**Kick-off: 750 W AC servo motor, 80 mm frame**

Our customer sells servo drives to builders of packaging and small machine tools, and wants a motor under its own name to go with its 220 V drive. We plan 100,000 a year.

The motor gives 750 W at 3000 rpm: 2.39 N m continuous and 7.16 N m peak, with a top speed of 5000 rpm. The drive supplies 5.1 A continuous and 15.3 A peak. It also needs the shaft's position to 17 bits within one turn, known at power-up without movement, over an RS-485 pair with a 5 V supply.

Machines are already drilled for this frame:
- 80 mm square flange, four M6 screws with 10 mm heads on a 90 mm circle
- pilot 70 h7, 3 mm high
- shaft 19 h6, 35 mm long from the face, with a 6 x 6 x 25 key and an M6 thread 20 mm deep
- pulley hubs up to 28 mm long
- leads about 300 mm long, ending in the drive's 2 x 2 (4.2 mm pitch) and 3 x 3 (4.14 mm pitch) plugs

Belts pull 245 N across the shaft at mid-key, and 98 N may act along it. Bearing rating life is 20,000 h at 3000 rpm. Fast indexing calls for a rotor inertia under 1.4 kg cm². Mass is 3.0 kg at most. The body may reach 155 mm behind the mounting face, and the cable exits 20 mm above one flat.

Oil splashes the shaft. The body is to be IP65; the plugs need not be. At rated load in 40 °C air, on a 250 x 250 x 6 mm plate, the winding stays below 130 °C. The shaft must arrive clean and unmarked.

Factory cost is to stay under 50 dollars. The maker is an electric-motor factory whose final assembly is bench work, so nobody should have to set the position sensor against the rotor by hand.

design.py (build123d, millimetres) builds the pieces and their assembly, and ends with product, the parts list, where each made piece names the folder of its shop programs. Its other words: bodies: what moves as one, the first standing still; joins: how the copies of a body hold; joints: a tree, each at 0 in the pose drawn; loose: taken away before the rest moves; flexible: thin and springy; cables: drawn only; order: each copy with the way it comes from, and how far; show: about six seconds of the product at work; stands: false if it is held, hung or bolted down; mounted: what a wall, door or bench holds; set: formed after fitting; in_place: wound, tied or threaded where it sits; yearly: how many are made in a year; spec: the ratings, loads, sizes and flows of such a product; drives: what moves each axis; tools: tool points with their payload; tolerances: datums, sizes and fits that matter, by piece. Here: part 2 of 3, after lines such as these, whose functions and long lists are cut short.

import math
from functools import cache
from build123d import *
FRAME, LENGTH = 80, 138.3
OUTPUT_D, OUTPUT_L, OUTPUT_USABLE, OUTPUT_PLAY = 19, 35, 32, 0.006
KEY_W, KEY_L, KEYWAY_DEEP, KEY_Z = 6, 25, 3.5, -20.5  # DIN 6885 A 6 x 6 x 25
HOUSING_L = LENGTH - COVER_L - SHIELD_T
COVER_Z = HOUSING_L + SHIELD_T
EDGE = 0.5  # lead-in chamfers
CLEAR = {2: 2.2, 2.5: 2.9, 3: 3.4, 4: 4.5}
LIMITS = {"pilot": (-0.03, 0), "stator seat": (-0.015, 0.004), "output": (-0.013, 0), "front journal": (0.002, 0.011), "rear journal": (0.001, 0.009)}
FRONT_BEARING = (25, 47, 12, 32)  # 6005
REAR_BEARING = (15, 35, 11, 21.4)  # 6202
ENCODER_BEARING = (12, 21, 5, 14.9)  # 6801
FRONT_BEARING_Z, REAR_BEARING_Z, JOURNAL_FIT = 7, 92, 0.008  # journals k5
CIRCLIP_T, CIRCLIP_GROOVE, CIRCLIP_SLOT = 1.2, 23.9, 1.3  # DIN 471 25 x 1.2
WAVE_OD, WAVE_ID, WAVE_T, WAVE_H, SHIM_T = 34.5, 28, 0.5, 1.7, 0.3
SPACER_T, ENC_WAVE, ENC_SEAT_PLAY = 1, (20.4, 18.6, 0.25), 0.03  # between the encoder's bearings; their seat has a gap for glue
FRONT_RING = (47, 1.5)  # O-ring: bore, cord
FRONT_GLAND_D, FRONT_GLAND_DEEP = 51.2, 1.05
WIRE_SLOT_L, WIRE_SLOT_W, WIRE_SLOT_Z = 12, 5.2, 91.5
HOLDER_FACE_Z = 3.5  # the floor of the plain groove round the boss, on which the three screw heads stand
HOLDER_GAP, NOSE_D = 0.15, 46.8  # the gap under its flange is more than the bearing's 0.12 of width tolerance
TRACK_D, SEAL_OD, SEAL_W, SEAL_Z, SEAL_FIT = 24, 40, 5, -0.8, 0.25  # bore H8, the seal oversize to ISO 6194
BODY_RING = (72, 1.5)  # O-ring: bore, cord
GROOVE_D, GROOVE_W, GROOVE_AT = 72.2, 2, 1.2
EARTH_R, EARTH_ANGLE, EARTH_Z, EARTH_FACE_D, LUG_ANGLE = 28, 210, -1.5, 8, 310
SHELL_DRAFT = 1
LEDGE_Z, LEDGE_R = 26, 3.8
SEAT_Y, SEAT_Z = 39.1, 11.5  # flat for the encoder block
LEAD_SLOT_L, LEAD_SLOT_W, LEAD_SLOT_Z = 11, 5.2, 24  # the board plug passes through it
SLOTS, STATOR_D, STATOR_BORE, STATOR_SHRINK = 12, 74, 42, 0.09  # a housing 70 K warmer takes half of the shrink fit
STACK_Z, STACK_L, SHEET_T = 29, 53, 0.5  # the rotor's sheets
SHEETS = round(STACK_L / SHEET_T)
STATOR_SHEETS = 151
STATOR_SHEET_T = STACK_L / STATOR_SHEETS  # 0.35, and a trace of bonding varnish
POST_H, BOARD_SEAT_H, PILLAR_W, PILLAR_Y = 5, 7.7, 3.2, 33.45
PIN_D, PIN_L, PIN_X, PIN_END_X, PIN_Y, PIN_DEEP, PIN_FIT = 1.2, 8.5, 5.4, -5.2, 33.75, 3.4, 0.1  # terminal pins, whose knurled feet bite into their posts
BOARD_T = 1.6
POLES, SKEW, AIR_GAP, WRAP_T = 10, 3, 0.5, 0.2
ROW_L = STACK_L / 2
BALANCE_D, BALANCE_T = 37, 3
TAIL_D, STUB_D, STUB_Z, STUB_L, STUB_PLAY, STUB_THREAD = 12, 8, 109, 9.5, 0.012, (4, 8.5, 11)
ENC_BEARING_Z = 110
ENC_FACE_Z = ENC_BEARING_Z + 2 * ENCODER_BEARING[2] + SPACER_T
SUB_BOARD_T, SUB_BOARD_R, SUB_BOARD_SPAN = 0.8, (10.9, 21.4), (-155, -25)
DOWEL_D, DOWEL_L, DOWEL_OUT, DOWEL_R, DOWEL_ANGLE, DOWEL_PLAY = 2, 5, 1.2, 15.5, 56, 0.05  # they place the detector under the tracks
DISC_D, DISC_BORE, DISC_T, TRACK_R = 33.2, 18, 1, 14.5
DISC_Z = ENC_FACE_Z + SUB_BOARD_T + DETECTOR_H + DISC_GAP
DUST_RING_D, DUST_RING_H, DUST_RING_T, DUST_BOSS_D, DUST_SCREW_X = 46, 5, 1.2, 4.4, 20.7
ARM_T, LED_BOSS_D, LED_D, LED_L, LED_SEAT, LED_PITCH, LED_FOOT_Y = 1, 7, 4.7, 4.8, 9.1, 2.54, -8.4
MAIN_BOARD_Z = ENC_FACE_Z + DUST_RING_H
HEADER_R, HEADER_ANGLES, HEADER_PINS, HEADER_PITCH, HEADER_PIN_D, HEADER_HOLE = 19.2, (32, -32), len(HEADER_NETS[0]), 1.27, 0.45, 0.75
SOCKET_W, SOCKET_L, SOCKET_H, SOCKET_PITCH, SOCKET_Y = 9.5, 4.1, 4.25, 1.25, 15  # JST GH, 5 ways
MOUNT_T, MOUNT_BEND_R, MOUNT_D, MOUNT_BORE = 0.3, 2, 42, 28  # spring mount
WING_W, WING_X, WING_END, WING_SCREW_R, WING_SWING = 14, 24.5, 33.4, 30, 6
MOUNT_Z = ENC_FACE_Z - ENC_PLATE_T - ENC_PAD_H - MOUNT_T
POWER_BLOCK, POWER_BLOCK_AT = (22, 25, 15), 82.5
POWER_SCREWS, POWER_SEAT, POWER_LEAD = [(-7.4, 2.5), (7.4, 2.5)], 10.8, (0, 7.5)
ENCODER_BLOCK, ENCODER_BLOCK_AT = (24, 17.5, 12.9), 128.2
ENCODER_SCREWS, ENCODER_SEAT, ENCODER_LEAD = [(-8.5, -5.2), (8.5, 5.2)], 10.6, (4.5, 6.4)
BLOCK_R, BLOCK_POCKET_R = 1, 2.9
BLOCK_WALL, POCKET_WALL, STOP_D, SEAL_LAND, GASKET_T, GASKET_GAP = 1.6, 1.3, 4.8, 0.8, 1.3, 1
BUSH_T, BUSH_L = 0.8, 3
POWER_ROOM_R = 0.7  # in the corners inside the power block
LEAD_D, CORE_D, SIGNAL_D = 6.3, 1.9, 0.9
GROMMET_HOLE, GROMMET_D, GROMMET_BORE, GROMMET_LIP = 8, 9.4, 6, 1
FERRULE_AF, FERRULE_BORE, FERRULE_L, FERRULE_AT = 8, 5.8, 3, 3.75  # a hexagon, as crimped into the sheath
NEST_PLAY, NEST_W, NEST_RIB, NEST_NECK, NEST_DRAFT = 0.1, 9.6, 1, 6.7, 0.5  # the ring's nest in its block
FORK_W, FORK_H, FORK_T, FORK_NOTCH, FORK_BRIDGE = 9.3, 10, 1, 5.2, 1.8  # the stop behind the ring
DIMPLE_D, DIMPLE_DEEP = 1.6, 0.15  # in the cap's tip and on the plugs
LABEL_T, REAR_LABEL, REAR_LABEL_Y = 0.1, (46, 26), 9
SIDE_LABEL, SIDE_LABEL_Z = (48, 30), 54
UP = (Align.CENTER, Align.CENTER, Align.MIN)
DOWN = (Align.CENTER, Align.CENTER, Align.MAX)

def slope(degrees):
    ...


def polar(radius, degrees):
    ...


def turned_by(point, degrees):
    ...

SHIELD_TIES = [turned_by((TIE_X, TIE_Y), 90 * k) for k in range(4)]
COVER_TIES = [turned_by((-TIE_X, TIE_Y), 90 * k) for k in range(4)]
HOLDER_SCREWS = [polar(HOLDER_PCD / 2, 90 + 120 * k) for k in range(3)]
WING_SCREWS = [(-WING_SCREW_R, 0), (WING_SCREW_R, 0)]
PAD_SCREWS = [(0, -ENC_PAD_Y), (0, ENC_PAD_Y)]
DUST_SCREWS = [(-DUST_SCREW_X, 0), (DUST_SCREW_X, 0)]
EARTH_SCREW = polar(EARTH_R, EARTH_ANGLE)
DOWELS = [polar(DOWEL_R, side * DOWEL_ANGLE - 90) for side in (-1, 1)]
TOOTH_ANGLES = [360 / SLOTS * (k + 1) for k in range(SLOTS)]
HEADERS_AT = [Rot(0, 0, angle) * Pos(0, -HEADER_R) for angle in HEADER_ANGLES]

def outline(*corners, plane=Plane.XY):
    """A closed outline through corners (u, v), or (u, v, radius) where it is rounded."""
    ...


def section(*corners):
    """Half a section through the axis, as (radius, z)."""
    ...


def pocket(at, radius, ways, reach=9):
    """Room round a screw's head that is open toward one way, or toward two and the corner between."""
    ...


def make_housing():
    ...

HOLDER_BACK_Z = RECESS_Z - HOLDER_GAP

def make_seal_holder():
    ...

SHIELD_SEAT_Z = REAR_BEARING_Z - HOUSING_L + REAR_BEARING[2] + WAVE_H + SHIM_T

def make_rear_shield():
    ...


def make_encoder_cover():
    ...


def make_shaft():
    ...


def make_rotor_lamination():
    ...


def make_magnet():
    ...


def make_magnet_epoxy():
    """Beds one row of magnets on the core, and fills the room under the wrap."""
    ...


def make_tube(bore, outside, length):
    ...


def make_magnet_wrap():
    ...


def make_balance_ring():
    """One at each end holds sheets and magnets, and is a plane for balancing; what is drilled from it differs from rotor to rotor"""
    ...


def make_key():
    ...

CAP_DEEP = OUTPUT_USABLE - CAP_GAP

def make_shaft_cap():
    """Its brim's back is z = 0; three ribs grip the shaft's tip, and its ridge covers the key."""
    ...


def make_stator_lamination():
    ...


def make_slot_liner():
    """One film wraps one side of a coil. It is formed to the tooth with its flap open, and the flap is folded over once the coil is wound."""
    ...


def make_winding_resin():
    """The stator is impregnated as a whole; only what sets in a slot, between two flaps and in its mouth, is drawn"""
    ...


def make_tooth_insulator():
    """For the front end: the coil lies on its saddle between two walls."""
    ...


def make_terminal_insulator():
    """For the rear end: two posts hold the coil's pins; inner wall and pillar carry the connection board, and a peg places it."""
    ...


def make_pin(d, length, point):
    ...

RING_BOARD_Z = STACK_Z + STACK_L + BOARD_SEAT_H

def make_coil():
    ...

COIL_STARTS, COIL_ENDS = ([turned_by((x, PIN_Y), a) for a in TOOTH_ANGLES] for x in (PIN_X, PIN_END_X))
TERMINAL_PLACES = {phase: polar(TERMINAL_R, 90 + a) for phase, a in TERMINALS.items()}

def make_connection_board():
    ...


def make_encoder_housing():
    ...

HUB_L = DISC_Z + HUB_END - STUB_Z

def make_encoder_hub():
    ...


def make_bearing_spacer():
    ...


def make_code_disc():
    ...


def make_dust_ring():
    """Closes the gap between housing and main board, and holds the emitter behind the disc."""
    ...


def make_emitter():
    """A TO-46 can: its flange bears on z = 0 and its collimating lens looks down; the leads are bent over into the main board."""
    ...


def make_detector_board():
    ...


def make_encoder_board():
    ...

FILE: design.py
def make_board_header():
    """Stands on the detector board's pads, and its pointed pins find the holes of the main board."""
    gap = DUST_RING_H - SUB_BOARD_T
    with BuildPart() as header:
        with GridLocations(HEADER_PITCH, 0, HEADER_PINS, 1):
            Cylinder(HEADER_PIN_D / 2, gap + BOARD_T + 0.8, align=UP)
        chamfer(header.edges().filter_by(GeomType.CIRCLE).group_by(Axis.Z)[-1], 0.15)
        with Locations((0, 0, gap)):
            Box(HEADER_PINS * HEADER_PITCH, 2.1, 1.5, align=DOWN)
    return header.part


def make_board_socket():
    """Lies on z = 0 with its mouth toward +y."""
    with BuildPart() as socket:
        Box(SOCKET_W, SOCKET_L, SOCKET_H, align=UP)
        with Locations((0, 1, 0.6)):
            Box(SOCKET_W - 2, SOCKET_L, SOCKET_H - 1.2, align=UP, mode=Mode.SUBTRACT)
        with Locations((2, 1, SOCKET_H - 1)):
            Box(1, SOCKET_L, 1, align=UP, mode=Mode.SUBTRACT)  # the key's slot
    return socket.part


def make_board_plug():
    with BuildPart() as plug:
        with Locations((0, 1 - SOCKET_L / 2, 0.6)):
            Box(SOCKET_W - 2, 5.7, SOCKET_H - 1.2, align=(Align.CENTER, Align.MIN, Align.MIN))
            with Locations((2, 0, SOCKET_H - 1.2)):
                Box(0.9, 5.7, 0.6, align=(Align.CENTER, Align.MIN, Align.MIN))  # key
    return plug.part


WING_DROP = MOUNT_Z - COVER_Z


def wing_slot():
    with BuildSketch() as sketch:
        SlotArc(CenterArc((0, 0), WING_SCREW_R, -WING_SWING, 2 * WING_SWING), CLEAR[3])
    return sketch.sketch


def make_spring_mount():
    """Its wings lie on z = 0; their slots let it be screwed down without strain."""
    t, r, x = MOUNT_T, MOUNT_BEND_R, WING_X
    root = (MOUNT_BORE + MOUNT_D) / 4
    with BuildPart() as mount:
        extrude(outline(
            (root, WING_DROP), (x - t, WING_DROP, r), (x - t, 0, r + t), (WING_END, 0), (WING_END, t), (x, t, r), (x, WING_DROP + t, r + t), (root, WING_DROP + t),
            plane=Plane.XZ), amount=WING_W / 2, both=True)
        Cylinder(WING_END, FRAME, mode=Mode.INTERSECT)
        extrude(wing_slot(), amount=t, dir=(0, 0, 1), mode=Mode.SUBTRACT)
        mirror(about=Plane.YZ)
        with BuildSketch(Plane.XY.offset(WING_DROP)):
            Circle(MOUNT_D / 2)
            Circle(MOUNT_BORE / 2, mode=Mode.SUBTRACT)
            with Locations(*PAD_SCREWS):
                Circle(CLEAR[2.5] / 2, mode=Mode.SUBTRACT)
        extrude(amount=t)
    return mount.part


# ---------------------------------------------------------------- cable blocks

POWER_WAYS, ENCODER_WAYS = [[180], [0]], [[180, 270], [0, 90]]


def block_outline(size, inset, z):
    with BuildSketch(Plane.XY.offset(z)) as sketch:
        RectangleRounded(size[0] - 2 * inset, size[1] - 2 * inset, BLOCK_R)
    return sketch.sketch


FORK_AT = FERRULE_AT + FERRULE_L + NEST_PLAY
FORK_Z = (GASKET_GAP + GASKET_T) / 2
NEST_L = FORK_AT + FORK_T + NEST_PLAY + NEST_RIB


def nest_outline():
    """The room between the nest's cheeks, along the lead from the block's face: grommet's rim, neck, crimp ring, groove for the stop, and the way in."""
    wide, ring = NEST_W / 2, FERRULE_AF / 2 + NEST_PLAY
    steps = [(wide, 0), (NEST_NECK / 2, FERRULE_AT - NEST_RIB), (ring, FERRULE_AT - NEST_PLAY / 2), (wide, FORK_AT - NEST_PLAY), (ring, NEST_L - NEST_RIB), (0, NEST_L + 1)]
    side = [corner for (x, start), (_, end) in zip(steps, steps[1:]) for corner in ((x, start), (x, end))]
    return outline(*side, *[(-x, y) for x, y in side[::-1]])


def block_room(size, screws, ways, seat, lead, corner=0):
    """The hollow under a block: round its screw pillars, higher up round their pockets, and round the nest that keeps the lead from pull and twist."""
    high, face = size[2] - BLOCK_WALL, Pos(lead[0], 0.1 - size[1] / 2)
    with BuildPart() as nest:
        with BuildSketch(Plane.XY.offset(high)):
            with Locations(face):
                Rectangle(NEST_W + 2 * BLOCK_WALL, NEST_L + 0.1, align=(Align.CENTER, Align.MIN))
        extrude(amount=GASKET_GAP - high, taper=NEST_DRAFT)
        extrude(Pos(0, 0, GASKET_GAP) * face * nest_outline(), amount=high - GASKET_GAP, dir=(0, 0, 1), taper=NEST_DRAFT, mode=Mode.SUBTRACT)
        # where the roof stands high, a rib comes down on the ring and one on the stop
        for along, top in [(FERRULE_AT + FERRULE_L / 2, lead[1] + FERRULE_AF / math.sqrt(3)), (FORK_AT + FORK_T / 2, FORK_Z + FORK_H)]:
            if high - top > NEST_RIB:
                with BuildSketch(Plane.XY.offset(high)):
                    with Locations(face * Pos(0, along)):
                        Rectangle(NEST_W + BLOCK_WALL, FORK_T + 2 * NEST_PLAY)
                extrude(amount=top + NEST_PLAY - high, taper=NEST_DRAFT)
    with BuildPart() as room:
        extrude(block_outline(size, BLOCK_WALL, GASKET_GAP), amount=high - GASKET_GAP, taper=SHELL_DRAFT)
        for at, open_to in zip(screws, ways):
            for radius, foot in [(STOP_D / 2 + SEAL_LAND, GASKET_GAP), (BLOCK_POCKET_R + POCKET_WALL, seat - POCKET_WALL)]:
                grown = radius + (high - foot) * slope(SHELL_DRAFT)
                extrude(Pos(0, 0, high) * pocket(at, grown, open_to), amount=high - foot, dir=(0, 0, -1), taper=SHELL_DRAFT, mode=Mode.SUBTRACT)
        if corner:
            beside = lambda edge: abs(edge.center().X) > size[0] / 2 - BLOCK_WALL - 0.3 and abs(edge.center().Y) < size[1] / 2 - BLOCK_WALL - 2 * BLOCK_R
            fillet([edge for edge in room.edges() if beside(edge) and edge.bounding_box().size.Z > 1], corner)
            fillet(room.faces().sort_by(Axis.Z)[-1].edges(), corner - 0.1)
        add(nest.part, mode=Mode.SUBTRACT)
    return room.part


def cable_block(size, screws, ways, seat, lead, corner=0):
    with BuildPart() as block:
        extrude(block_outline(size, 0, GASKET_GAP), amount=size[2] - GASKET_GAP, taper=SHELL_DRAFT)
        fillet(block.faces().sort_by(Axis.Z)[-1].edges(), 0.4)
        add(block_room(size, screws, ways, seat, lead, corner), mode=Mode.SUBTRACT)
        for at, open_to in zip(screws, ways):
            extrude(Pos(0, 0, size[2]) * pocket(at, BLOCK_POCKET_R, open_to), amount=size[2] - seat, dir=(0, 0, -1), taper=SHELL_DRAFT, mode=Mode.SUBTRACT)
        with Locations(*screws):
            Cylinder(STOP_D / 2, GASKET_GAP, align=UP)  # stops, which set the gasket's squeeze
            Cone(CLEAR[2.5] / 2 + 0.1, CLEAR[2.5] / 2, seat, align=UP, mode=Mode.SUBTRACT)
        with BuildSketch(Plane.XZ.offset(size[1] / 2)):
            with Locations(lead):
                Circle(GROMMET_HOLE / 2)
        extrude(amount=-BLOCK_WALL - 0.5, mode=Mode.SUBTRACT)
    return block.part


def make_power_block():
    return cable_block(POWER_BLOCK, POWER_SCREWS, POWER_WAYS, POWER_SEAT, POWER_LEAD, POWER_ROOM_R)


def make_encoder_block():
    return cable_block(ENCODER_BLOCK, ENCODER_SCREWS, ENCODER_WAYS, ENCODER_SEAT, ENCODER_LEAD)


def block_gasket(size, screws, way_at, way_size):
    """Drawn at its free thickness; its bush lines the cores' way through the metal."""
    def opening(inset):
        length, width = (side - 2 * inset for side in way_size)
        with BuildSketch() as sketch:
            with Locations((0, way_at)):
                SlotOverall(length, width)
        return sketch.sketch

    with BuildPart() as gasket:
        with BuildSketch():
            add(block_outline(size, 0.1, 0))
            with Locations(*screws):
                Circle(STOP_D / 2, mode=Mode.SUBTRACT)
        extrude(amount=GASKET_T)
        extrude(opening(0.05), amount=BUSH_L, dir=(0, 0, -1), taper=SHELL_DRAFT)
        extrude(opening(BUSH_T), amount=BUSH_L, both=True, mode=Mode.SUBTRACT)
    return gasket.part


def make_power_gasket():
    return block_gasket(POWER_BLOCK, POWER_SCREWS, WIRE_SLOT_Z - POWER_BLOCK_AT, (WIRE_SLOT_L, WIRE_SLOT_W))


def make_encoder_gasket():
    return block_gasket(ENCODER_BLOCK, ENCODER_SCREWS, COVER_Z + LEAD_SLOT_Z - ENCODER_BLOCK_AT, (LEAD_SLOT_L, LEAD_SLOT_W))


def make_grommet():
    bore, neck, rim, lip = GROMMET_BORE / 2, GROMMET_HOLE / 2, GROMMET_D / 2, GROMMET_LIP
    with BuildPart() as grommet:
        revolve(section((bore, -lip), (rim, -lip, 0.5), (rim, 0), (neck, 0), (neck, BLOCK_WALL), (rim, BLOCK_WALL), (rim, BLOCK_WALL + lip, 0.5), (bore, BLOCK_WALL + lip)))
    return grommet.part


def make_crimp_ring():
    with BuildPart() as ring:
        with BuildSketch():
            RegularPolygon(FERRULE_AF / 2, 6, major_radius=False, rotation=30)
            Circle(FERRULE_BORE / 2, mode=Mode.SUBTRACT)
        extrude(amount=FERRULE_L)
    return ring.part


def make_lead_stop():
    """A fork that is pushed up behind the crimp ring, astride the cores, and stands on the gasket: the lead can't be pushed in."""
    with BuildPart() as fork:
        with BuildSketch():
            RectangleRounded(FORK_W, FORK_H, EDGE, align=(Align.CENTER, Align.MIN))
            with Locations((0, FORK_H)):
                SlotOverall(2 * (FORK_H - FORK_BRIDGE), FORK_NOTCH, rotation=90, mode=Mode.SUBTRACT)
        extrude(amount=FORK_T)
    return fork.part


def label(size):
    with BuildPart() as film:
        with BuildSketch():
            RectangleRounded(*size, 1)
        extrude(amount=LABEL_T)
    return film.part


def make_rear_label():
    return label(REAR_LABEL)


def make_side_label():
    return label(SIDE_LABEL)


# ---------------------------------------------------------------- bought parts


def plug_housing(count, pitch, body):
    """Wires enter at z = 0; a silo stands round each contact, and the latch lies on +y."""
    wide, silo = count * pitch + 1.2, 9.6
    with BuildPart() as plug:
        Box(wide, wide, body, align=UP)
        Box(wide + 1.2, wide, 1.2, align=UP)
        with GridLocations(pitch, pitch, count, count):
            Box(pitch - 0.6, pitch - 0.6, body + silo, align=UP)
            Box(2.6, 2.6, 3, align=UP, mode=Mode.SUBTRACT)
            with Locations((0, 0, body + silo)):
                Box(2, 2, 7, align=DOWN, mode=Mode.SUBTRACT)
        y = wide / 2
        extrude(outline(
            (y, body - 2.5), (y + 1.4, body - 2.5), (y + 2.2, 3), (y + 3.3, 3), (y + 2.8, body + 6), (y + 1.6, body + 8), (y + 0.4, body + 8), (y + 0.4, body + 6),
            (y + 1.4, body + 6), (y + 1.4, body), (y, body), plane=Plane.YZ), amount=1.8, both=True)
        with BuildSketch(Plane.YZ.offset(wide / 2), Plane.YZ.offset(-wide / 2)):
            with Locations((0, body / 2)):
                Circle(DIMPLE_D / 2)
        extrude(amount=DIMPLE_DEEP, both=True, mode=Mode.SUBTRACT)
    return plug.part


PLUG_PITCH, PLUG_W, PLUG_BODY_L, PLUG_RIM = 4.2, 9.6, 10.5, (11.6, 2.2)  # a Mini-Fit Jr receptacle, 2 x 2; its rim: height, length
SILO_W, SILO_L, SILO_KEY, SILO_LEAD, SILO_BORE = 3.4, 9.6, 0.9, 0.35, 2.2
LATCH_W, LATCH_T, LATCH_GAP, LATCH_SPAN, LATCH_NOSE, LATCH_HOOK = 3.4, 1.1, 1.5, (3, 16.8), 1.8, 0.9
PIVOT_W, PIVOT_SPAN, GUARD_T, GUARD_SPAN = 5.6, (9, 10.2), 0.9, (3.2, 7.8)
PLUG_PINS = {name: (x * PLUG_PITCH / 2, y * PLUG_PITCH / 2) for name, (x, y) in {"U": (-1, -1), "V": (1, -1), "W": (-1, 1), "PE": (1, 1)}.items()}


def make_power_plug():
    """Wires enter at z = 0. Four silos stand apart, two of them keyed by bevels; on +y the latch rocks on two legs, with its thumb end between two guards."""
    top, half, tip = PLUG_W / 2, SILO_W / 2, PLUG_BODY_L + SILO_L
    under, over, (heel, nose) = top + LATCH_GAP, top + LATCH_GAP + LATCH_T, LATCH_SPAN
    with BuildPart() as plug:
        with BuildSketch():
            RectangleRounded(PLUG_W, PLUG_W, 0.3)
        extrude(amount=PLUG_BODY_L)
        with BuildSketch():
            RectangleRounded(PLUG_W, PLUG_RIM[0], 0.3)
        extrude(amount=PLUG_RIM[1])
        for x, y in PLUG_PINS.values():
            low, high = SILO_KEY if x * y < 0 else SILO_LEAD + 0.1, SILO_LEAD + 0.1
            side = [(half - low, -half), (half, low - half), (half, half - high), (half - high, half)]
            extrude(Pos(x, y, PLUG_BODY_L) * outline(*side, *[(-u, v) for u, v in side[::-1]]), amount=SILO_L, dir=(0, 0, 1))
        chamfer(plug.edges().group_by(Axis.Z)[-1], SILO_LEAD)
        with Locations(*PLUG_PINS.values()):
            Box(2.6, 2.6, 3, align=UP, mode=Mode.SUBTRACT)
            with Locations((0, 0.1, tip)):
                Box(SILO_BORE, SILO_BORE - 0.2, 7, align=DOWN, mode=Mode.SUBTRACT)
        # the latch: a raised thumb end, and a hook with a ramp under its nose
        extrude(outline(
            (under + 0.6, heel), (over + 0.7, heel), (over + 0.7, heel + 2), (over, PIVOT_SPAN[0]), (over, nose - LATCH_NOSE), (under + 0.2, nose), (under - 0.2, nose),
            (under - LATCH_HOOK, nose - LATCH_NOSE + 0.6), (under - LATCH_HOOK, nose - LATCH_NOSE), (under, nose - LATCH_NOSE), (under, PIVOT_SPAN[0]), plane=Plane.YZ), amount=LATCH_W / 2, both=True)
        for side in (-1, 1):
            flank, leg = side * LATCH_W / 2, side * PIVOT_W / 2
            extrude(outline((flank, nose - LATCH_NOSE), (flank, nose), (0.55 * flank, nose), plane=Plane.XZ), amount=-PLUG_W, mode=Mode.SUBTRACT)
            extrude(Pos(0, 0, PIVOT_SPAN[0]) * outline((leg, top), (leg, over - 0.2, 0.6), (0.8 * flank, over - 0.2), (0.8 * flank, under), (0.7 * leg, under), (0.7 * leg, top)),
                    amount=PIVOT_SPAN[1] - PIVOT_SPAN[0], dir=(0, 0, 1))
            with Locations((leg, top, GUARD_SPAN[0])):
                Box(GUARD_T, LATCH_GAP, GUARD_SPAN[1] - GUARD_SPAN[0], align=(Align.CENTER, Align.MIN, Align.MIN))
    return plug.part


BACK_SHELL = (18, 15.5, 9, 4.5, 4)  # width, height, length of box, of taper and of neck


def make_encoder_plug():
    wide, high, box, taper, neck = BACK_SHELL
    with BuildPart() as plug:
        add(plug_housing(3, 4.14, 10.5))
        # the back shell, which clamps the lead
        side = [(wide / 2, 1), (wide / 2, 1 - box + 2), (wide / 2 - 3.2, 1 - box - taper + 1), (wide / 2 - 3.2, 1 - box - taper - neck)]
        extrude(outline(*side, *[(-y, z) for y, z in side[::-1]], plane=Plane.YZ), amount=high / 2, both=True)
        with Locations((0, 0, -2)):
            Cylinder(LEAD_D / 2, 2 * box, align=DOWN, mode=Mode.SUBTRACT)
        with BuildSketch(Plane.YZ.offset(high / 2), Plane.YZ.offset(-high / 2)):
            with Locations((0, -box - taper)):
                Rectangle(1.2, 0.8)  # window of the catch between its halves
        extrude(amount=1, both=True, mode=Mode.SUBTRACT)
    return plug.part


def ball_track(size, play):
    """The room that the balls sweep, between the two rings."""
    bore, outside, width, _ = size
    with BuildSketch(Plane.XZ) as sketch:
        with Locations(((bore + outside) / 4, width / 2)):
            Circle(0.15 * (outside - bore) + play)
    return sketch.sketch


def inner_ring(size):
    bore, _, width, ring = size
    with BuildPart() as inner:
        Cylinder(ring / 2, width, align=UP)
        Hole(bore / 2)
        chamfer(inner.edges().filter_by(GeomType.CIRCLE).group_by(SortBy.RADIUS)[0], 0.3)
        revolve(ball_track(size, 0.03), mode=Mode.SUBTRACT)
    return inner.part


def outer_ring(size):
    """With its balls, and its seals just under the ring's faces."""
    _, outside, width, ring = size
    r, inside, land = outside / 2, ring / 2 + 0.3, outside / 2 - (outside - ring) / 5
    with BuildPart() as outer:
        revolve(section((inside, 0.2), (land, 0.2), (land, 0), (r - 0.3, 0), (r, 0.3), (r, width - 0.3), (r - 0.3, width), (land, width), (land, width - 0.2), (inside, width - 0.2)))
        revolve(ball_track(size, 0))
    return outer.part


def make_circlip():
    inner, band, lug, across = CIRCLIP_GROOVE / 2, 3, 4.4, 4.2
    with BuildPart() as ring:
        with BuildSketch():
            with Locations((0, 0.2 * band)):
                Circle(inner + 0.8 * band)
            with Locations((-across, -0.6 * inner), (across, -0.6 * inner)):
                Rectangle(lug, inner + lug, align=(Align.CENTER, Align.MAX))
            Circle(inner + lug, mode=Mode.INTERSECT)
            Circle(inner, mode=Mode.SUBTRACT)
            Rectangle(2 * across - lug, inner + 2 * lug, align=(Align.CENTER, Align.MAX), mode=Mode.SUBTRACT)
            with Locations((-across, -inner - 1.6), (across, -inner - 1.6)):
                Circle(1, mode=Mode.SUBTRACT)  # for the pliers
        extrude(amount=CIRCLIP_T)
    return ring.part


def wave_washer(outside, inside, thick, high):
    rise = (high - thick) / 2
    wave = lambda d: Edge.make_spline([(*polar(d / 2, a), rise + rise * math.cos(math.radians(3 * a))) for a in range(0, 360, 10)], periodic=True)
    with BuildPart() as washer:
        extrude(Face.make_surface_from_curves(wave(inside), wave(outside)), amount=thick, dir=(0, 0, 1))
    return washer.part


def make_wave_washer():
    """Drawn at its working height; it is 2.9 high when free. Its 110 N preload both of the shaft's bearings."""
    return wave_washer(WAVE_OD, WAVE_ID, WAVE_T, WAVE_H)


def make_encoder_wave_washer():
    """Drawn at its working height; it is 1.7 high when free. Its 10 N spread the outer rings, back to back, while their glue sets."""
    return wave_washer(*ENC_WAVE, SPACER_T)


def make_shim():
    return make_tube(WAVE_ID, WAVE_OD, SHIM_T)


def make_oil_seal():
    """The air side, z = 0, faces the bearing, and the sprung lip the oil outside; dust lip and sprung lip are drawn as they sit on the shaft."""
    r, h, w = TRACK_D / 2, (SEAL_OD + SEAL_FIT - TRACK_D) / 2, SEAL_W
    case = [(0.95, 0), (1, 0.1), (1, 0.9), (0.95, 1), (0.8, 1), (0.78, 0.28)]
    lips = [(0.3, 0.28), (0.25, 0.42), (0.42, 0.6), (0.42, 0.76), (0.3, 0.95), (0.23, 0.95), (0, 0.74), (0, 0.7), (0.2, 0.28), (0, 0.12), (0, 0.05), (0.22, 0)]
    with BuildPart() as seal:
        revolve(section(*[(r + a * h, b * w) for a, b in case], *[(r + a * w, b * w) for a, b in lips]))
    return seal.part


def make_o_ring(bore, cord):
    with BuildPart() as ring:
        Torus((bore + cord) / 2, cord / 2)
    return ring.part


def shank(d, length):
    return section((0, 0), (d / 2, 0), (d / 2, 0.12 * d - length), (0.38 * d, -length), (0, -length))


def make_socket_screw(d, length):
    head, key = {3: (5.5, 2.5), 4: (7, 3)}[d]
    with BuildPart() as screw:
        revolve(shank(d, length))
        revolve(section((0, 0), (head / 2, 0), (head / 2, 0.9 * d), (0.45 * head, d), (0, d)))
        with BuildSketch(Plane.XY.offset(d)):
            RegularPolygon(key / 2, 6, major_radius=False)
        extrude(amount=-0.55 * d, mode=Mode.SUBTRACT)
    return screw.part


def make_pan_screw(d, length):
    head, high = {2: (4, 1.6), 2.5: (5, 2.1), 3: (5.6, 2.4)}[d]
    with BuildPart() as screw:
        revolve(shank(d, length))
        revolve(section((0, 0), (head / 2, 0), (head / 2, high, 0.55 * high), (0, high)))
        for plane in (Plane.XZ, Plane.YZ):  # the cross recess
            extrude(outline((-0.5 * d, high), (-0.15 * d, 0.3 * high), (0.15 * d, 0.3 * high), (0.5 * d, high), plane=plane), amount=0.11 * d, both=True, mode=Mode.SUBTRACT)
    return screw.part


LOCK_T, WASHER_T, LUG_T, LUG_L = 1, 0.5, 0.75, 9


def make_lock_washer():
    with BuildPart() as washer:
        Cylinder(2.8, LOCK_T, align=UP)
        Hole(CLEAR[3] / 2)
        with Locations(Location((2.8, 0, LOCK_T / 2), (30, 0, 0))):
            Box(2.8, 0.2, 4, mode=Mode.SUBTRACT)  # the split
    return washer.part


def make_washer():
    return make_tube(3.2, 7, WASHER_T)


def make_earth_lug():
    """Its ring lies on z = 0; the wire leaves along +x."""
    with BuildPart() as lug:
        with BuildSketch():
            Circle(2.85)
            Rectangle(4.8, 2.8, align=(Align.MIN, Align.CENTER))
            Circle(1.6, mode=Mode.SUBTRACT)
        extrude(amount=LUG_T)
        with BuildSketch(Plane.YZ.offset(4.2)):
            with Locations((0, 1.65)):
                Circle(1.65)
                Circle(CORE_D / 2, mode=Mode.SUBTRACT)
        extrude(amount=LUG_L - 4.2)
    return lug.part


# ---------------------------------------------------------------- places

MOTOR = Plane((0, 0, FRAME / 2), x_dir=(-1, 0, 0), z_dir=(0, 1, 0)).location  # it lies on its side, shaft toward -y
FLIP = Rot(0, 180, 0)


def at(z, xy=(0, 0), turn=0):
    return MOTOR * Pos(*xy, z) * Rot(0, 0, turn)


POWER_AT = Pos(0, POWER_BLOCK_AT, FRAME)
ENCODER_AT = Pos(0, ENCODER_BLOCK_AT, FRAME / 2 + SEAT_Y)
POWER_EXIT = POWER_AT * Pos(POWER_LEAD[0], 0.1 - POWER_BLOCK[1] / 2, POWER_LEAD[1]) * Rot(-90, 0, 0)
ENCODER_EXIT = ENCODER_AT * Pos(ENCODER_LEAD[0], 0.1 - ENCODER_BLOCK[1] / 2, ENCODER_LEAD[1]) * Rot(-90, 0, 0)
LUG_AT = at(HOUSING_L + EARTH_Z, EARTH_SCREW, LUG_ANGLE) * Rot(180, 0, 0)
SOCKET_AT = at(MAIN_BOARD_Z + BOARD_T, (0, SOCKET_Y))
POWER_PLUG_AT = Plane((31, 5, 88), x_dir=(0.33, 0.82, 0.48), z_dir=(0.82, -0.49, 0.28)).location
ENCODER_PLUG_AT = Plane((-26, 57, 93), x_dir=(-0.38, -0.25, 0.89), z_dir=(0.55, -0.83, 0)).location
FORKS_AT = [block * Pos(lead[0], 0.1 - size[1] / 2 + FORK_AT + FORK_T, FORK_Z) * Rot(90, 0, 0)
            for block, size, lead in [(POWER_AT, POWER_BLOCK, POWER_LEAD), (ENCODER_AT, ENCODER_BLOCK, ENCODER_LEAD)]]
ROW_SKEW = [-SKEW / 2, SKEW / 2]

if __name__ == "__main__":
    stator_sheet, rotor_sheet, insulator, coil, magnet = make_stator_lamination(), make_rotor_lamination(), make_tooth_insulator(), make_coil(), make_magnet()

    liner, terminal_insulator, terminal_pin, resin = make_slot_liner(), make_terminal_insulator(), make_pin(PIN_D, PIN_L, 0.35), make_winding_resin()
    lock_washer, body_ring, block_screw, grommet, crimp_ring = make_lock_washer(), make_o_ring(GROOVE_D, BODY_RING[1]), make_pan_screw(2.5, 14), make_grommet(), make_crimp_ring()
    middle = STACK_Z + STACK_L / 2
    encoder_seats = [ENC_BEARING_Z, ENC_BEARING_Z + ENCODER_BEARING[2] + SPACER_T]
    assembly = Compound(children=[
        MOTOR * make_housing(),  # Housing-1
        MOTOR * make_seal_holder(),  # Seal holder-1
        at(SEAL_Z + SEAL_W) * FLIP * make_oil_seal(),  # Oil seal-1
        at(HOLDER_BACK_Z + (HOLDER_GAP + FRONT_GLAND_DEEP) / 2) * make_o_ring(*FRONT_RING),  # Holder O-ring-1
        *[at(HOLDER_FACE_Z - LOCK_T, xy) * FLIP * make_pan_screw(3, 10) for xy in HOLDER_SCREWS],  # Holder screw
        at(FRONT_BEARING_Z) * outer_ring(FRONT_BEARING),  # Front bearing outer ring-1
        at(FRONT_BEARING_Z) * inner_ring(FRONT_BEARING),  # Front bearing inner ring-1
        at(FRONT_BEARING_Z - CIRCLIP_T) * make_circlip(),  # Circlip-1
        *[at(STACK_Z + i * STATOR_SHEET_T, turn=a) * stator_sheet for a in TOOTH_ANGLES for i in range(STATOR_SHEETS)],  # Stator lamination
        *[at(middle, turn=a) * side * liner for a in TOOTH_ANGLES for side in (Rot(), FLIP)],  # Slot liner
        *[at(STACK_Z, turn=a) * FLIP * insulator for a in TOOTH_ANGLES],  # Tooth insulator
        *[at(STACK_Z + STACK_L, turn=a) * terminal_insulator for a in TOOTH_ANGLES],  # Terminal insulator
        *[at(STACK_Z + STACK_L + POST_H - PIN_DEEP, xy) * terminal_pin for pair in zip(COIL_STARTS, COIL_ENDS) for xy in pair],  # Terminal pin
        *[at(STACK_Z, turn=a - 180 / SLOTS) * resin for a in TOOTH_ANGLES],  # Winding resin
        *[at(STACK_Z, turn=a) * coil for a in TOOTH_ANGLES],  # Coil
        at(RING_BOARD_Z) * make_connection_board(),  # Connection board-1
        MOTOR * make_shaft(),  # Shaft-1
        at(KEY_Z, (0, OUTPUT_D / 2 - KEYWAY_DEEP)) * Rot(-90, 0, 90) * make_key(),  # Key-1
        at(CAP_DEEP - OUTPUT_L) * make_shaft_cap(),  # Shaft cap-1
        *[at(STACK_Z + i * SHEET_T, turn=ROW_SKEW[2 * i // SHEETS]) * rotor_sheet for i in range(SHEETS)],  # Rotor lamination
        *[at(STACK_Z + row * ROW_L, turn=skew + 360 / POLES * k) * magnet for row, skew in enumerate(ROW_SKEW) for k in range(POLES)],  # Magnet
        *[at(STACK_Z + row * ROW_L, turn=skew) * make_magnet_epoxy() for row, skew in enumerate(ROW_SKEW)],  # Magnet epoxy
        at(STACK_Z) * make_magnet_wrap(),  # Magnet wrap-1
        *[at(z) * make_balance_ring() for z in (STACK_Z - BALANCE_T, STACK_Z + STACK_L)],  # Balance ring
        at(REAR_BEARING_Z) * outer_ring(REAR_BEARING),  # Rear bearing outer ring-1
        at(REAR_BEARING_Z) * inner_ring(REAR_BEARING),  # Rear bearing inner ring-1
        at(REAR_BEARING_Z + REAR_BEARING[2]) * make_wave_washer(),  # Wave washer-1
        at(HOUSING_L + SHIELD_SEAT_Z - SHIM_T) * make_shim(),  # Shim-1
        at(HOUSING_L) * make_rear_shield(),  # Rear shield-1
        *[at(z) * body_ring for z in (HOUSING_L - GROOVE_AT - GROOVE_W / 2, COVER_Z + GROOVE_AT + GROOVE_W / 2)],  # Body O-ring
        *[at(COVER_Z + LOCK_T, xy) * make_socket_screw(3, 16) for xy in SHIELD_TIES],  # Shield screw
        *[at(COVER_Z + LEDGE_Z + LOCK_T, xy) * make_socket_screw(3, 40) for xy in COVER_TIES],  # Cover screw
        *[place * lock_washer for place in [*[at(COVER_Z, xy) for xy in SHIELD_TIES], *[at(COVER_Z + LEDGE_Z, xy) for xy in COVER_TIES], LUG_AT * Pos(0, 0, LUG_T)]],  # Lock washer
        *[at(HOLDER_FACE_Z - LOCK_T, xy) * lock_washer for xy in HOLDER_SCREWS],  # Lock washer
        LUG_AT * make_earth_lug(),  # Earth lug-1
        LUG_AT * Pos(0, 0, LUG_T + LOCK_T) * make_pan_screw(3, 10),  # Earth screw-1
        at(ENC_FACE_Z) * make_encoder_housing(),  # Encoder housing-1
        *[at(z) * outer_ring(ENCODER_BEARING) for z in encoder_seats],  # Encoder bearing outer ring
        *[at(z) * inner_ring(ENCODER_BEARING) for z in encoder_seats],  # Encoder bearing inner ring
        at(encoder_seats[1] - SPACER_T) * make_bearing_spacer(),  # Bearing spacer-1
        at(encoder_seats[1] - SPACER_T) * make_encoder_wave_washer(),  # Encoder wave washer-1
        *[at(ENC_FACE_Z + DOWEL_OUT - DOWEL_L, xy) * make_pin(DOWEL_D, DOWEL_L, 0.2) for xy in DOWELS],  # Detector dowel
        at(STUB_Z) * make_encoder_hub(),  # Encoder hub-1
        at(DISC_Z) * make_code_disc(),  # Code disc-1
        at(STUB_Z + HUB_L) * make_socket_screw(4, 12),  # Hub screw-1
        at(ENC_FACE_Z) * make_detector_board(),  # Detector board-1
        *[at(ENC_FACE_Z + SUB_BOARD_T) * place * make_board_header() for place in HEADERS_AT],  # Board header
        at(ENC_FACE_Z) * make_dust_ring(),  # Dust ring-1
        at(MAIN_BOARD_Z) * make_encoder_board(),  # Encoder board-1
        at(ENC_FACE_Z + LED_SEAT, (0, -TRACK_R)) * make_emitter(),  # Emitter-1
        SOCKET_AT * make_board_socket(),  # Board socket-1
        SOCKET_AT * make_board_plug(),  # Board plug-1
        *[at(MAIN_BOARD_Z + BOARD_T, xy) * make_pan_screw(2, 10) for xy in DUST_SCREWS],  # Board screw
        at(COVER_Z) * make_spring_mount(),  # Spring mount-1
        *[at(MOUNT_Z, xy) * FLIP * make_pan_screw(2.5, 4) for xy in PAD_SCREWS],  # Mount screw
        *[at(COVER_Z + MOUNT_T, xy) * make_washer() for xy in WING_SCREWS],  # Wing washer
        *[at(COVER_Z + MOUNT_T + WASHER_T, xy) * make_pan_screw(3, 6) for xy in WING_SCREWS],  # Wing screw
        at(COVER_Z) * make_encoder_cover(),  # Encoder cover-1
        POWER_AT * make_power_block(),  # Power block-1
        POWER_AT * Pos(0, 0, (GASKET_GAP - GASKET_T) / 2) * make_power_gasket(),  # Power gasket-1
        ENCODER_AT * make_encoder_block(),  # Encoder block-1
        ENCODER_AT * Pos(0, 0, (GASKET_GAP - GASKET_T) / 2) * make_encoder_gasket(),  # Encoder gasket-1
        *[place * Pos(*xy, seat) * block_screw for place, screws, seat in [(POWER_AT, POWER_SCREWS, POWER_SEAT), (ENCODER_AT, ENCODER_SCREWS, ENCODER_SEAT)] for xy in screws],  # Block screw
        *[place * grommet for place in (POWER_EXIT, ENCODER_EXIT)],  # Grommet
        *[place * Pos(0, 0, FERRULE_AT) * crimp_ring for place in (POWER_EXIT, ENCODER_EXIT)],  # Crimp ring
        *[place * make_lead_stop() for place in FORKS_AT],  # Lead stop
        POWER_PLUG_AT * make_power_plug(),  # Power plug-1
        ENCODER_PLUG_AT * make_encoder_plug(),  # Encoder plug-1
        at(LENGTH, (0, REAR_LABEL_Y)) * make_rear_label(),  # Rear label-1
        at(SIDE_LABEL_Z, (-FRAME / 2, 0)) * Rot(0, -90, 0) * make_side_label(),  # Side label-1
    ])


def copies(name, count, first=1):
    return [f"{name}-{k}" for k in range(first, first + count)]


def point(place, *xyz):
    return list((place * Pos(*xyz)).position)


def way(place, *xyz):
    return list((place * Pos(*xyz)).position - place.position)


def cable(d, finish, *stations):
    """Through stations: a point, or (point, direction); elsewhere it runs on as its neighbours lie."""
    points = [Vector(*(s[0] if len(s) == 2 else s)) for s in stations]
    ways = [Vector(*s[1]) if len(s) == 2 else sum((b - a).normalized() for a, b in zip(near, near[1:]))
            for k, s in enumerate(stations) for near in [points[max(k - 1, 0):k + 2]]]
    return {"d": d, "finish": finish, "through": [["frame", list(p), list(w.normalized())] for p, w in zip(points, ways)]}


def on(place, xyz, direction):
    return point(place, *xyz), way(place, *direction)


def put(names, come_from, travel):
    return {"put": [names] if isinstance(names, str) else names, "from": list(come_from), "travel": travel}


def wound(name):
    return {"put": [name], "in_place": "wound"}


FRONT, REAR, TOP, BOTTOM = (0, -1, 0), (0, 1, 0), (0, 0, 1), (0, 0, -1)
SEGMENTS = [copies("Stator lamination", STATOR_SHEETS, 1 + k * STATOR_SHEETS) for k in range(SLOTS)]
ROTOR_SHEETS = copies("Rotor lamination", SHEETS)
ROTOR_PACKS = [ROTOR_SHEETS[:SHEETS // 2], ROTOR_SHEETS[SHEETS // 2:]]
MAGNET_ROWS = [copies("Magnet", POLES, 1 + row * POLES) for row in range(2)]


def pack(name, sheets):
    """The blanking die stacks and bonds the sheets as it cuts them; from there on a pack is handled as one."""
    return {"group": name, "steps": [put(sheet, REAR, 2) for sheet in sheets]}


def segment_steps(k):
    """One segment is lined, capped, pinned and wound on its own. The liners' flaps stand open until the coil is on."""
    side = Vector(*way(at(0, turn=TOOTH_ANGLES[k]), 1, 0, 0))
    return [{"group": f"segment {k + 1}", "steps": [
        pack(f"stator pack {k + 1}", SEGMENTS[k]), {"put": [f"@stator pack {k + 1}"]},
        put(f"Tooth insulator-{k + 1}", FRONT, 5), put(f"Terminal insulator-{k + 1}", REAR, 5), put(copies("Terminal pin", 2, 2 * k + 1), REAR, 10),
        put(f"Slot liner-{2 * k + 1}", side, 10), put(f"Slot liner-{2 * k + 2}", -side, 10), wound(f"Coil-{k + 1}")]},
        put(f"@segment {k + 1}", REAR, 75)]


def segment_joins(k):
    sheets = SEGMENTS[k]
    return [*[[a, b, "glue"] for a, b in zip(sheets, sheets[1:])],  # bonding varnish on the sheet
            [sheets[0], "Housing-1", "glue"],  # the housing is shrunk over the whole ring of segments, and resin only fills the joint
            # the coil traps its liners and insulators, and the winding resin bonds them
            *[[liner, f"Coil-{k + 1}", "glue"] for liner in copies("Slot liner", 2, 2 * k + 1)], [f"Winding resin-{k + 1}", f"Slot liner-{2 * k + 1}", "glue"],
            [f"Terminal insulator-{k + 1}", sheets[-1], "glue"], [f"Tooth insulator-{k + 1}", sheets[0], "glue"],
            *[[pin, other, how] for pin in copies("Terminal pin", 2, 2 * k + 1)
              for other, how in ((f"Terminal insulator-{k + 1}", "press"), (f"Coil-{k + 1}", "solder"), ("Connection board-1", "solder"))]]


def exit_steps(k, name):
    """A lead comes as a finished harness: block, grommet and gasket were threaded on before its ring and plugs were crimped. Its inner end goes through the slot."""
    return [{"group": f"{name} exit", "steps": [
        {"put": [f"{name} block-1"]}, put(f"Grommet-{k}", FRONT, 6), put(f"Crimp ring-{k}", BOTTOM, 15), put(f"Lead stop-{k}", BOTTOM, 15), put(f"{name} gasket-1", BOTTOM, 5)]},
        put(f"@{name} exit", TOP, 10), put(copies("Block screw", 2, 2 * k - 1), TOP, 20)]


# The leads, each about 300 long, as they stand when the motor is unpacked
POWER_LOOP = [(0, 57, 93), (-3, 50, 105), (-11, 46, 117), (-30, 46, 130), (-57, 62, 137), (-72, 90, 139), (-66, 112, 130), (-40, 114, 117), (-24, 100, 108), (-14, 82, 102), (-9, 62, 100)]
SLEEVE = [(-7, 53, 99), (-3, 38, 98), (1, 25, 97.5)]
SLEEVE_END, CORE_TWIST = ((7, 12.5, 97.5), (0.7, -0.65, -0.25)), -80
ENCODER_LOOP = [(10, 107, 88), (16, 95, 97), (16, 83, 108), (-1, 76, 131), (-37, 81, 146), (-69, 108, 141), (-77, 127, 124), (-70, 131, 101), (-53, 108, 92)]
# Slack that lets the cover be lifted to reach the board plug: place, z, heading
SERVICE_LOOP = [((6, 28), 133.5, -10), ((18, 23), 134, -45), ((24, 10), 133.5, -90), ((17.5, 3), 132.5, 180), ((11.5, 10), 131.6, 90), ((11.5, 21), 130.7, 90), ((6, 26.5), 130, 180)]
CORES = {"U": "red plastic", "V": "white plastic", "W": "black plastic", "PE": "#7cc22e plastic"}
SIGNALS = {"screen": "tin", "data -": "grey plastic", "data +": "blue plastic", "0 V": "black plastic", "+5 V": "red plastic"}
# In the lead (across, up), and along the slot in the order of their terminals, so that none crosses another
CORE_PLACES = {"U": (-1, 1, -3.15), "W": (-1, -1, -1.05), "V": (1, -1, 1.05), "PE": (1, 1, 3.15)}
CORE_Z = RING_BOARD_Z + BOARD_T + CORE_D / 2 + 0.1
# The earth core goes the long way round: its lug is screwed on, or off, with the shield standing 60 clear
EARTH_LOOP_R, EARTH_LOOP_Z, EARTH_LOOP = 30, 96, range(40, -91, -26)


def inner_core(name):
    across, up, slot = CORE_PLACES[name]
    stations = [on(POWER_EXIT, (-across, -up, FORK_AT), (0, 0, 1)), on(POWER_EXIT, (-across, -up, FORK_AT + FORK_T), (0, 0, 1)), on(POWER_EXIT, (-slot, -up, POWER_BLOCK[1] / 2 + 3), (0, 0, 1)),
                on(MOTOR, (slot, FRAME / 2 + GASKET_T, CORE_Z), (0, -1, 0)), on(MOTOR, (slot, PIN_Y + 1.5, CORE_Z), (0, -1, 0))]
    if name == "PE":
        loop = [on(at(EARTH_LOOP_Z, polar(EARTH_LOOP_R, a), a), (0, 0, 0), (0, -1, 0)) for a in EARTH_LOOP]
        return stations + [on(MOTOR, (9, 28.5, EARTH_LOOP_Z - 1), (1, -0.4, 0.3)), *loop, on(LUG_AT, (LUG_L, 0, 1.65), (-1, 0, 0)), on(LUG_AT, (LUG_L - 2, 0, 1.65), (-1, 0, 0))]
    x, y = TERMINAL_PLACES[name]
    return stations + [on(MOTOR, (x, y, CORE_Z - 0.1), (x - slot, (y - PIN_Y) / 2, -1))]


def signal_core(k):
    """From the encoder lead's end, through the cover and round a loop, to the board plug; k counts from the middle way."""
    loop = [on(at(z, xy, heading), (0, k * SOCKET_PITCH, 0), (1, 0, 0)) for xy, z, heading in SERVICE_LOOP]
    return [on(ENCODER_EXIT, (-k * SIGNAL_D, 0, FORK_AT), (0, 0, 1)), on(ENCODER_EXIT, (-k * SIGNAL_D, 0, FORK_AT + FORK_T), (0, 0, 1)), on(MOTOR, (k * SIGNAL_D, SEAT_Y + 1, COVER_Z + LEAD_SLOT_Z), (0, -1, 0)),
            on(MOTOR, (k * SIGNAL_D, SEAT_Y - BUSH_L - 1, COVER_Z + LEAD_SLOT_Z), (0, -1, 0)), *loop, on(SOCKET_AT, (k * SOCKET_PITCH, 4.6, 2.1), (0, -1, 0))]


def made(folder, material, finish):
    return {"folder": folder, "material": material, "finish": finish}


def bought(name, material, finish, grams, **more):
    return {"bought": name, "material": material, "finish": finish, "grams": grams, **more}


def standard(name, finish="blackened steel"):
    return {"bought": name, "finish": finish}


def fit(name, nominal, drawn, z):
    """The limits of a round face, from the size that it is drawn to."""
    return {"at": [drawn / 2, 0, z], "size": [round(nominal + limit - drawn, 3) for limit in LIMITS[name]]}


BLACK = "#141414 paint"

product = {
    "name": "AC servo motor 750 W, 80 mm frame",
    "yearly": 100000,
    "pieces": {
        "Housing": made("housing", "aluminium A380", BLACK),  # bright on its turned face and pilot
        "Seal holder": made("seal_holder", "aluminium A380", BLACK),
        "Rear shield": made("rear_shield", "aluminium A380", BLACK),
        "Encoder cover": made("encoder_cover", "aluminium A380", BLACK),
        "Shaft": made("shaft", "steel C45", "bright steel"),
        "Shaft cap": {**made("shaft_cap", "LDPE", "#1688c4 plastic"), "flexible": True},  # its thin wall springs out over the ribs
        "Stator lamination": made("stator_lamination", "electrical steel M270-35A", "steel"),
        "Slot liner": {**made("slot_liner", "PET", "white plastic"), "set": True},  # its flap is folded over the coil after winding
        "Terminal insulator": made("terminal_insulator", "PBT-GF30 V0", "#e6dcc0 plastic"),
        "Tooth insulator": made("tooth_insulator", "PBT-GF30 V0", "#e6dcc0 plastic"),
        "Coil": {**made("coil", "copper", "copper"), "flexible": True},  # soft enamelled wire while it is wound, stiff once impregnated
        "Connection board": made("connection_board", "FR4", "green plastic"),
        "Rotor lamination": made("rotor_lamination", "electrical steel M400-50A", "steel"),
        "Balance ring": made("balance_ring", "brass C260", "brass"),
        "Encoder housing": made("encoder_housing", "aluminium A380", "aluminium"),
        "Encoder hub": made("encoder_hub", "stainless steel 303", "stainless steel"),
        "Dust ring": made("dust_ring", "PBT-GF30", "black plastic"),
        "Detector board": made("detector_board", "FR4", "green plastic"),
        "Encoder board": made("encoder_board", "FR4", "green plastic"),
        "Spring mount": made("spring_mount", "stainless spring steel 301", "stainless steel"),
        "Power block": made("power_block", "PA6-GF30 V0", "black plastic"),
        "Encoder block": made("encoder_block", "PA6-GF30 V0", "black plastic"),
        "Lead stop": made("lead_stop", "PA6-GF30 V0", "black plastic"),
        "Power gasket": made("power_gasket", "silicone", "black rubber"),
        "Encoder gasket": made("encoder_gasket", "silicone", "black rubber"),
        "Rear label": made("rear_label", "PET", "white plastic"),
        "Side label": made("side_label", "PET", "#d8d8dc plastic"),
        "Magnet": bought("loaf magnet NdFeB N48SH 10 x 3.2 x 26.5, nickel plated", "neodymium", "nickel", 5.1),
        "Winding resin": bought("impregnating epoxy resin, class F, trickled and oven cured", "epoxy resin", "#b9772a plastic", 1),
        "Terminal pin": bought("terminal pin 1.2 x 8.5, pointed, star-knurled foot, tinned brass", "brass", "tin", 0.08),
        "Magnet epoxy": bought("epoxy resin, oven cured", "epoxy resin", "#5a4a30 plastic", 4),
        "Magnet wrap": bought("aramid cord 0.2, wound on with epoxy", "aramid", "#d9b93a plastic", 2),
        "Key": bought("parallel key DIN6885 A 6 x 6 x 25, steel C45", "steel C45", "bright steel", 6.7),
        **{f"{place} bearing {ring} ring": {**standard(f"BEARING {size}", "bright steel"), "grams": grams}  # each with two rubber seals
           for place, size, *masses in [("Front", 6005, 55, 25), ("Rear", 6202, 32, 13), ("Encoder", 6801, 4.2, 2)] for ring, grams in zip(("outer", "inner"), masses)},
        "Circlip": bought("shaft circlip DIN 471 25 x 1.2, groove 23.9 x 1.3", "spring steel", "blackened spring steel", 1.9),
        "Wave washer": bought("wave spring washer for bearing 6202, 34.5 x 28 x 0.5, free height 2.9, 110 N", "spring steel", "bright steel", 1.3, flexible=True),
        "Encoder wave washer": bought("wave spring washer for bearing 6801, 20.4 x 18.6 x 0.25, free height 1.7, 10 N", "spring steel", "bright steel", 0.11, flexible=True),
        "Bearing spacer": bought("spacer ring 12 x 14.4 x 1, ground steel", "steel", "bright steel", 0.4),
        "Detector dowel": standard("ISO2338 2x5", "bright steel"),
        "Shim": bought("shim ring 28 x 34.5 x 0.3, steel", "steel", "bright steel", 0.8),
        "Oil seal": bought("rotary shaft seal 24 x 40 x 5, type AS, FKM, greased between its lips", "rubber FKM", "black rubber", 8),
        # the O-rings are of fluoro rubber, for the housing's heat
        "Holder O-ring": {**standard("ORING 47x1.5", "black rubber"), "material": "rubber FKM"},
        "Body O-ring": {**standard("ORING 72x1.5", "black rubber"), "material": "rubber FKM"},
        "Grommet": bought("rubber grommet for an 8 mm hole, 8 x 6, 1.6 mm panel, FKM", "rubber FKM", "black rubber", 0.2),
        "Crimp ring": bought("cable crimp ring, strain relief, hexagon 8 x 3 on 5.8 as crimped", "brass", "tin", 0.7),
        "Code disc": bought("glass code disc 33.2 x 18 x 1 for iC-PN3356, nonius tracks of 256, 255 and 240 lines", "glass", "clear", 1.5),
        "Emitter": bought("infrared encoder LED iC-TL85, TO-46 with collimating lens, 850 nm 50 mA, leads formed", "steel", "nickel", 0.3),
        "Board header": bought("pin header 1x8, 1.27 mm pitch, round pointed pins, surface-mount foot", "brass", "gold", 0.1),
        "Board socket": bought("board socket JST SM05B-GHS-TB, 5 ways, 50 V 1 A", "nylon", "#eee8d5 plastic", 0.2),
        "Board plug": bought("cable plug JST GHR-05V-S, 5 ways, keyed, 50 V 1 A", "nylon", "white plastic", 0.2),
        "Power plug": bought("cable plug 2 x 2, 4.2 mm pitch, latching, 600 V 9 A", "nylon", "black plastic", 2.5),
        "Encoder plug": bought("cable plug 3 x 3, 4.14 mm pitch, latching, with back shell and cable clamp", "nylon", "black plastic", 6),
        "Earth lug": bought("bare crimp ring terminal M3, 0.5-1.5 mm2", "copper, tinned", "tin", 0.4),
        "Lock washer": bought("spring lock washer M3, DIN 7980, square section, 3.1 x 5.6 x 1", "spring steel", "blackened steel", 0.1),
        "Wing washer": standard("ISO7089 M3", "zinc steel"),
        "Shield screw": standard("ISO4762 M3x16"),
        "Cover screw": standard("ISO4762 M3x40"),
        "Hub screw": standard("ISO4762 M4x12"),
        "Holder screw": standard("ISO7045 M3x10"),
        "Earth screw": standard("ISO7045 M3x10", "zinc steel"),
        "Wing screw": standard("ISO7045 M3x6", "zinc steel"),
        "Mount screw": standard("ISO7045 M2.5x4", "zinc steel"),
        "Board screw": standard("ISO7045 M2x10", "zinc steel"),
        "Block screw": standard("ISO7045 M2.5x14"),
    },
    "bodies": {
        "frame": ["Housing-1"],
        "rotor": ["Shaft-1", "Key-1", "Circlip-1", *ROTOR_SHEETS, *copies("Magnet", 2 * POLES), *copies("Magnet epoxy", 2), "Magnet wrap-1", *copies("Balance ring", 2),
                  "Front bearing inner ring-1", "Rear bearing inner ring-1", *copies("Encoder bearing inner ring", 2), "Bearing spacer-1", "Encoder hub-1", "Code disc-1", "Hub screw-1"],
        "cap": ["Shaft cap-1"],
    },
    "joins": [
        *[join for k in range(SLOTS) for join in segment_joins(k)],
        *[[a, b, "glue"] for sheets in ROTOR_PACKS for a, b in zip(sheets, sheets[1:])],  # bonding varnish on the sheet
        *[[copy, "Shaft-1", "press"] for copy in ROTOR_SHEETS + copies("Balance ring", 2)],  # on the knurl
        ["Balance ring-2", ROTOR_SHEETS[-1], "glue"],  # the packs iron the knurl before this ring comes on, so the magnets' epoxy beds it and fills its bore
        *[[copy, f"Magnet epoxy-{row + 1}", "glue"] for row in range(2) for copy in (*MAGNET_ROWS[row], ROTOR_SHEETS[(2 * row + 1) * SHEETS // 4], "Magnet wrap-1")],
        ["Key-1", "Shaft-1", "press"], ["Circlip-1", "Shaft-1", "snap"],
        ["Front bearing inner ring-1", "Shaft-1", "press"], ["Rear bearing inner ring-1", "Shaft-1", "press"],  # k5, against shoulders
        ["Oil seal-1", "Seal holder-1", "press"],
        *[[ring, "Encoder hub-1", "press"] for ring in copies("Encoder bearing inner ring", 2)],  # a light fit for thin rings: they go on wet with retaining compound for 150 C
        *[[ring, "Encoder housing-1", "glue"] for ring in copies("Encoder bearing outer ring", 2)],  # bonded under their wave washer's preload
        ["Code disc-1", "Encoder hub-1", "glue"],  # its tracks are centred to 0.005, with the hub turning in its bearings, before the glue is cured
        ["Detector board-1", "Encoder housing-1", "glue"],
        *[[dowel, "Encoder housing-1", "press"] for dowel in copies("Detector dowel", 2)],
        *[[header, board, "solder"] for header in copies("Board header", 2) for board in ("Detector board-1", "Encoder board-1")],
        ["Emitter-1", "Encoder board-1", "solder"], ["Board socket-1", "Encoder board-1", "solder"],
        ["Board plug-1", "Board socket-1", "press"],  # it is pushed in by hand and held by a latch
        # thread locker, of the kind that a driver undoes, on every screw that has no lock washer
        ["Hub screw-1", "Shaft-1", "glue"], *[[screw, "Rear shield-1", "glue"] for screw in copies("Wing screw", 2)],
        *[[screw, "Encoder housing-1", "glue"] for screw in copies("Mount screw", 2) + copies("Board screw", 2)],
        *[[screw, "Housing-1" if k < 2 else "Encoder cover-1", "glue"] for k, screw in enumerate(copies("Block screw", 4))],  # thread sealant: these holes go through
        ["Rear label-1", "Encoder cover-1", "glue"], ["Side label-1", "Housing-1", "glue"],
    ],
    "joints": [
        {"name": "shaft", "type": "hinge", "on": "frame", "moves": "rotor", "at": point(MOTOR, 0, 0, 0), "axis": FRONT},
        {"name": "cap", "type": "slide", "on": "rotor", "moves": "cap", "at": point(MOTOR, 0, 0, -OUTPUT_L), "axis": FRONT, "range": [0, 45], "loose": True},
    ],
    # 136 turns a phase give about 21 mV per rpm: 2.39 N m at 4.3 A up to 3000 rpm, 7.16 N m for seconds at about 14.3 A, as the teeth saturate, and less torque up to 5000 rpm
    "drives": [{"joint": "shaft", "by": ["Coil-1", "Magnet-1"], "rated": 2.39, "peak": 7.16, "speed": 5000 * 6, "brake": False}],
    "tools": [{"on": "Shaft-1", "at": point(MOTOR, 0, 0, KEY_Z), "payload_kg": 25}],
    # Rails, both from the servo drive in its cabinet, which also holds all protection and the stop circuit:
    #   three phases, 220 V class, 5.1 A rated and 15.3 A peak: power plug pins 1 to 3 (U red, V white, W black), power lead 4 x 0.75 mm2,
    #     connection board, four coils in series a phase, star point on the board; pin 4 (green-yellow) to the earth lug on the rear shield,
    #     whose bare turned faces earth housing and cover; plug and lead bear 9 A without end, and the peak for the seconds that the drive allows
    #   +5 V, 0.15 A: encoder plug pins 7 and 8, encoder lead, board plug, encoder board; it feeds the detector, which drives the emitter, and through 3.3 V controller and line driver
    #   position, RS-485: encoder board, its suppressor, twisted pair in the encoder lead, pins 1 and 4; screen on pin 9
    # Both leads end in the motor's heat: their cores have cross-linked insulation for 150 C, and their sheaths bear 105 C
    "cables": [
        cable(LEAD_D, "black rubber", on(POWER_EXIT, (0, 0, FERRULE_AT + FERRULE_L), (0, 0, -1)), on(POWER_EXIT, (0, 0, -1), (0, 0, -1)), *POWER_LOOP, *SLEEVE),
        cable(LEAD_D + 0.8, "black rubber", *SLEEVE),
        cable(LEAD_D - 0.8, "black rubber", SLEEVE[-1], SLEEVE_END),
        *[cable(CORE_D, colour, (list(Vector(*SLEEVE_END[0]) + Vector(*way(POWER_PLUG_AT, *turned_by(PLUG_PINS[name], CORE_TWIST), 0)) * 0.5), SLEEVE_END[1]),
                on(POWER_PLUG_AT, (*PLUG_PINS[name], 1), (0, 0, 1))) for name, colour in CORES.items()],
        *[cable(CORE_D, colour, *inner_core(name)) for name, colour in CORES.items()],
        cable(LEAD_D, "black rubber", on(ENCODER_EXIT, (0, 0, FERRULE_AT + FERRULE_L), (0, 0, -1)), on(ENCODER_EXIT, (0, 0, -1), (0, 0, -1)), *ENCODER_LOOP,
              on(ENCODER_PLUG_AT, (0, 0, -18), (0, 0, 1)), on(ENCODER_PLUG_AT, (0, 0, -8), (0, 0, 1))),
        *[cable(SIGNAL_D, colour, *signal_core(k - 2)) for k, colour in enumerate(SIGNALS.values())],
    ],
    "order": [
        {"put": ["Housing-1"]},
        {"group": "stator", "steps": [*[step for k in range(SLOTS) for step in segment_steps(k)], put("Connection board-1", REAR, 6),
                                      {"put": copies("Winding resin", SLOTS), "in_place": "poured"}]},
        put("@stator", REAR, 85),  # into the housing at 200 C
        *exit_steps(1, "Power"),  # U, V and W are soldered to the board while the housing is open

        # The press clocks each pack by its nibs. Once wrapped, the rotor is balanced to G2.5 by drilling its two rings.
        {"group": "rotor", "steps": [
            {"put": ["Shaft-1"]}, put("Balance ring-1", REAR, 95),
            *[step for row in range(2) for step in (pack(f"rotor pack {row + 1}", ROTOR_PACKS[row]), put(f"@rotor pack {row + 1}", REAR, 95), put(MAGNET_ROWS[row], REAR, 95),
                                                      {"put": [f"Magnet epoxy-{row + 1}"], "in_place": "poured"})],
            put("Balance ring-2", REAR, 40), wound("Magnet wrap-1"),
            # each bearing is pressed on by its inner ring, with the shaft's other end on the anvil
            put(["Front bearing outer ring-1", "Front bearing inner ring-1"], FRONT, 56), put("Circlip-1", FRONT, 44), put(["Rear bearing outer ring-1", "Rear bearing inner ring-1"], REAR, 30)]},
        # It goes in from the front between centres, which keep it off the teeth, until the front bearing has slid home on its shoulder
        put("@rotor", FRONT, 125), put("Holder O-ring-1", FRONT, 44),
        {"group": "seal", "steps": [{"put": ["Seal holder-1"]}, put("Oil seal-1", REAR, 10)]},
        # The holder's flange stands clear of the housing, so its three screws are tightened in turn to 0.3 N m and no more
        put("@seal", FRONT, 44), put(copies("Lock washer", 3, 10), FRONT, 10), put(copies("Holder screw", 3), FRONT, 20),
        {"group": "shield", "steps": [
            {"put": ["Rear shield-1"]}, put("Body O-ring-1", FRONT, 10), put("Body O-ring-2", REAR, 10), put("Shim-1", FRONT, 15), put("Wave washer-1", FRONT, 15),
            put("Earth lug-1", FRONT, 10), put("Lock washer-9", FRONT, 10), put("Earth screw-1", FRONT, 15)]},
        put("@shield", REAR, 30), put(copies("Lock washer", 4), REAR, 15), put(copies("Shield screw", 4), REAR, 30),
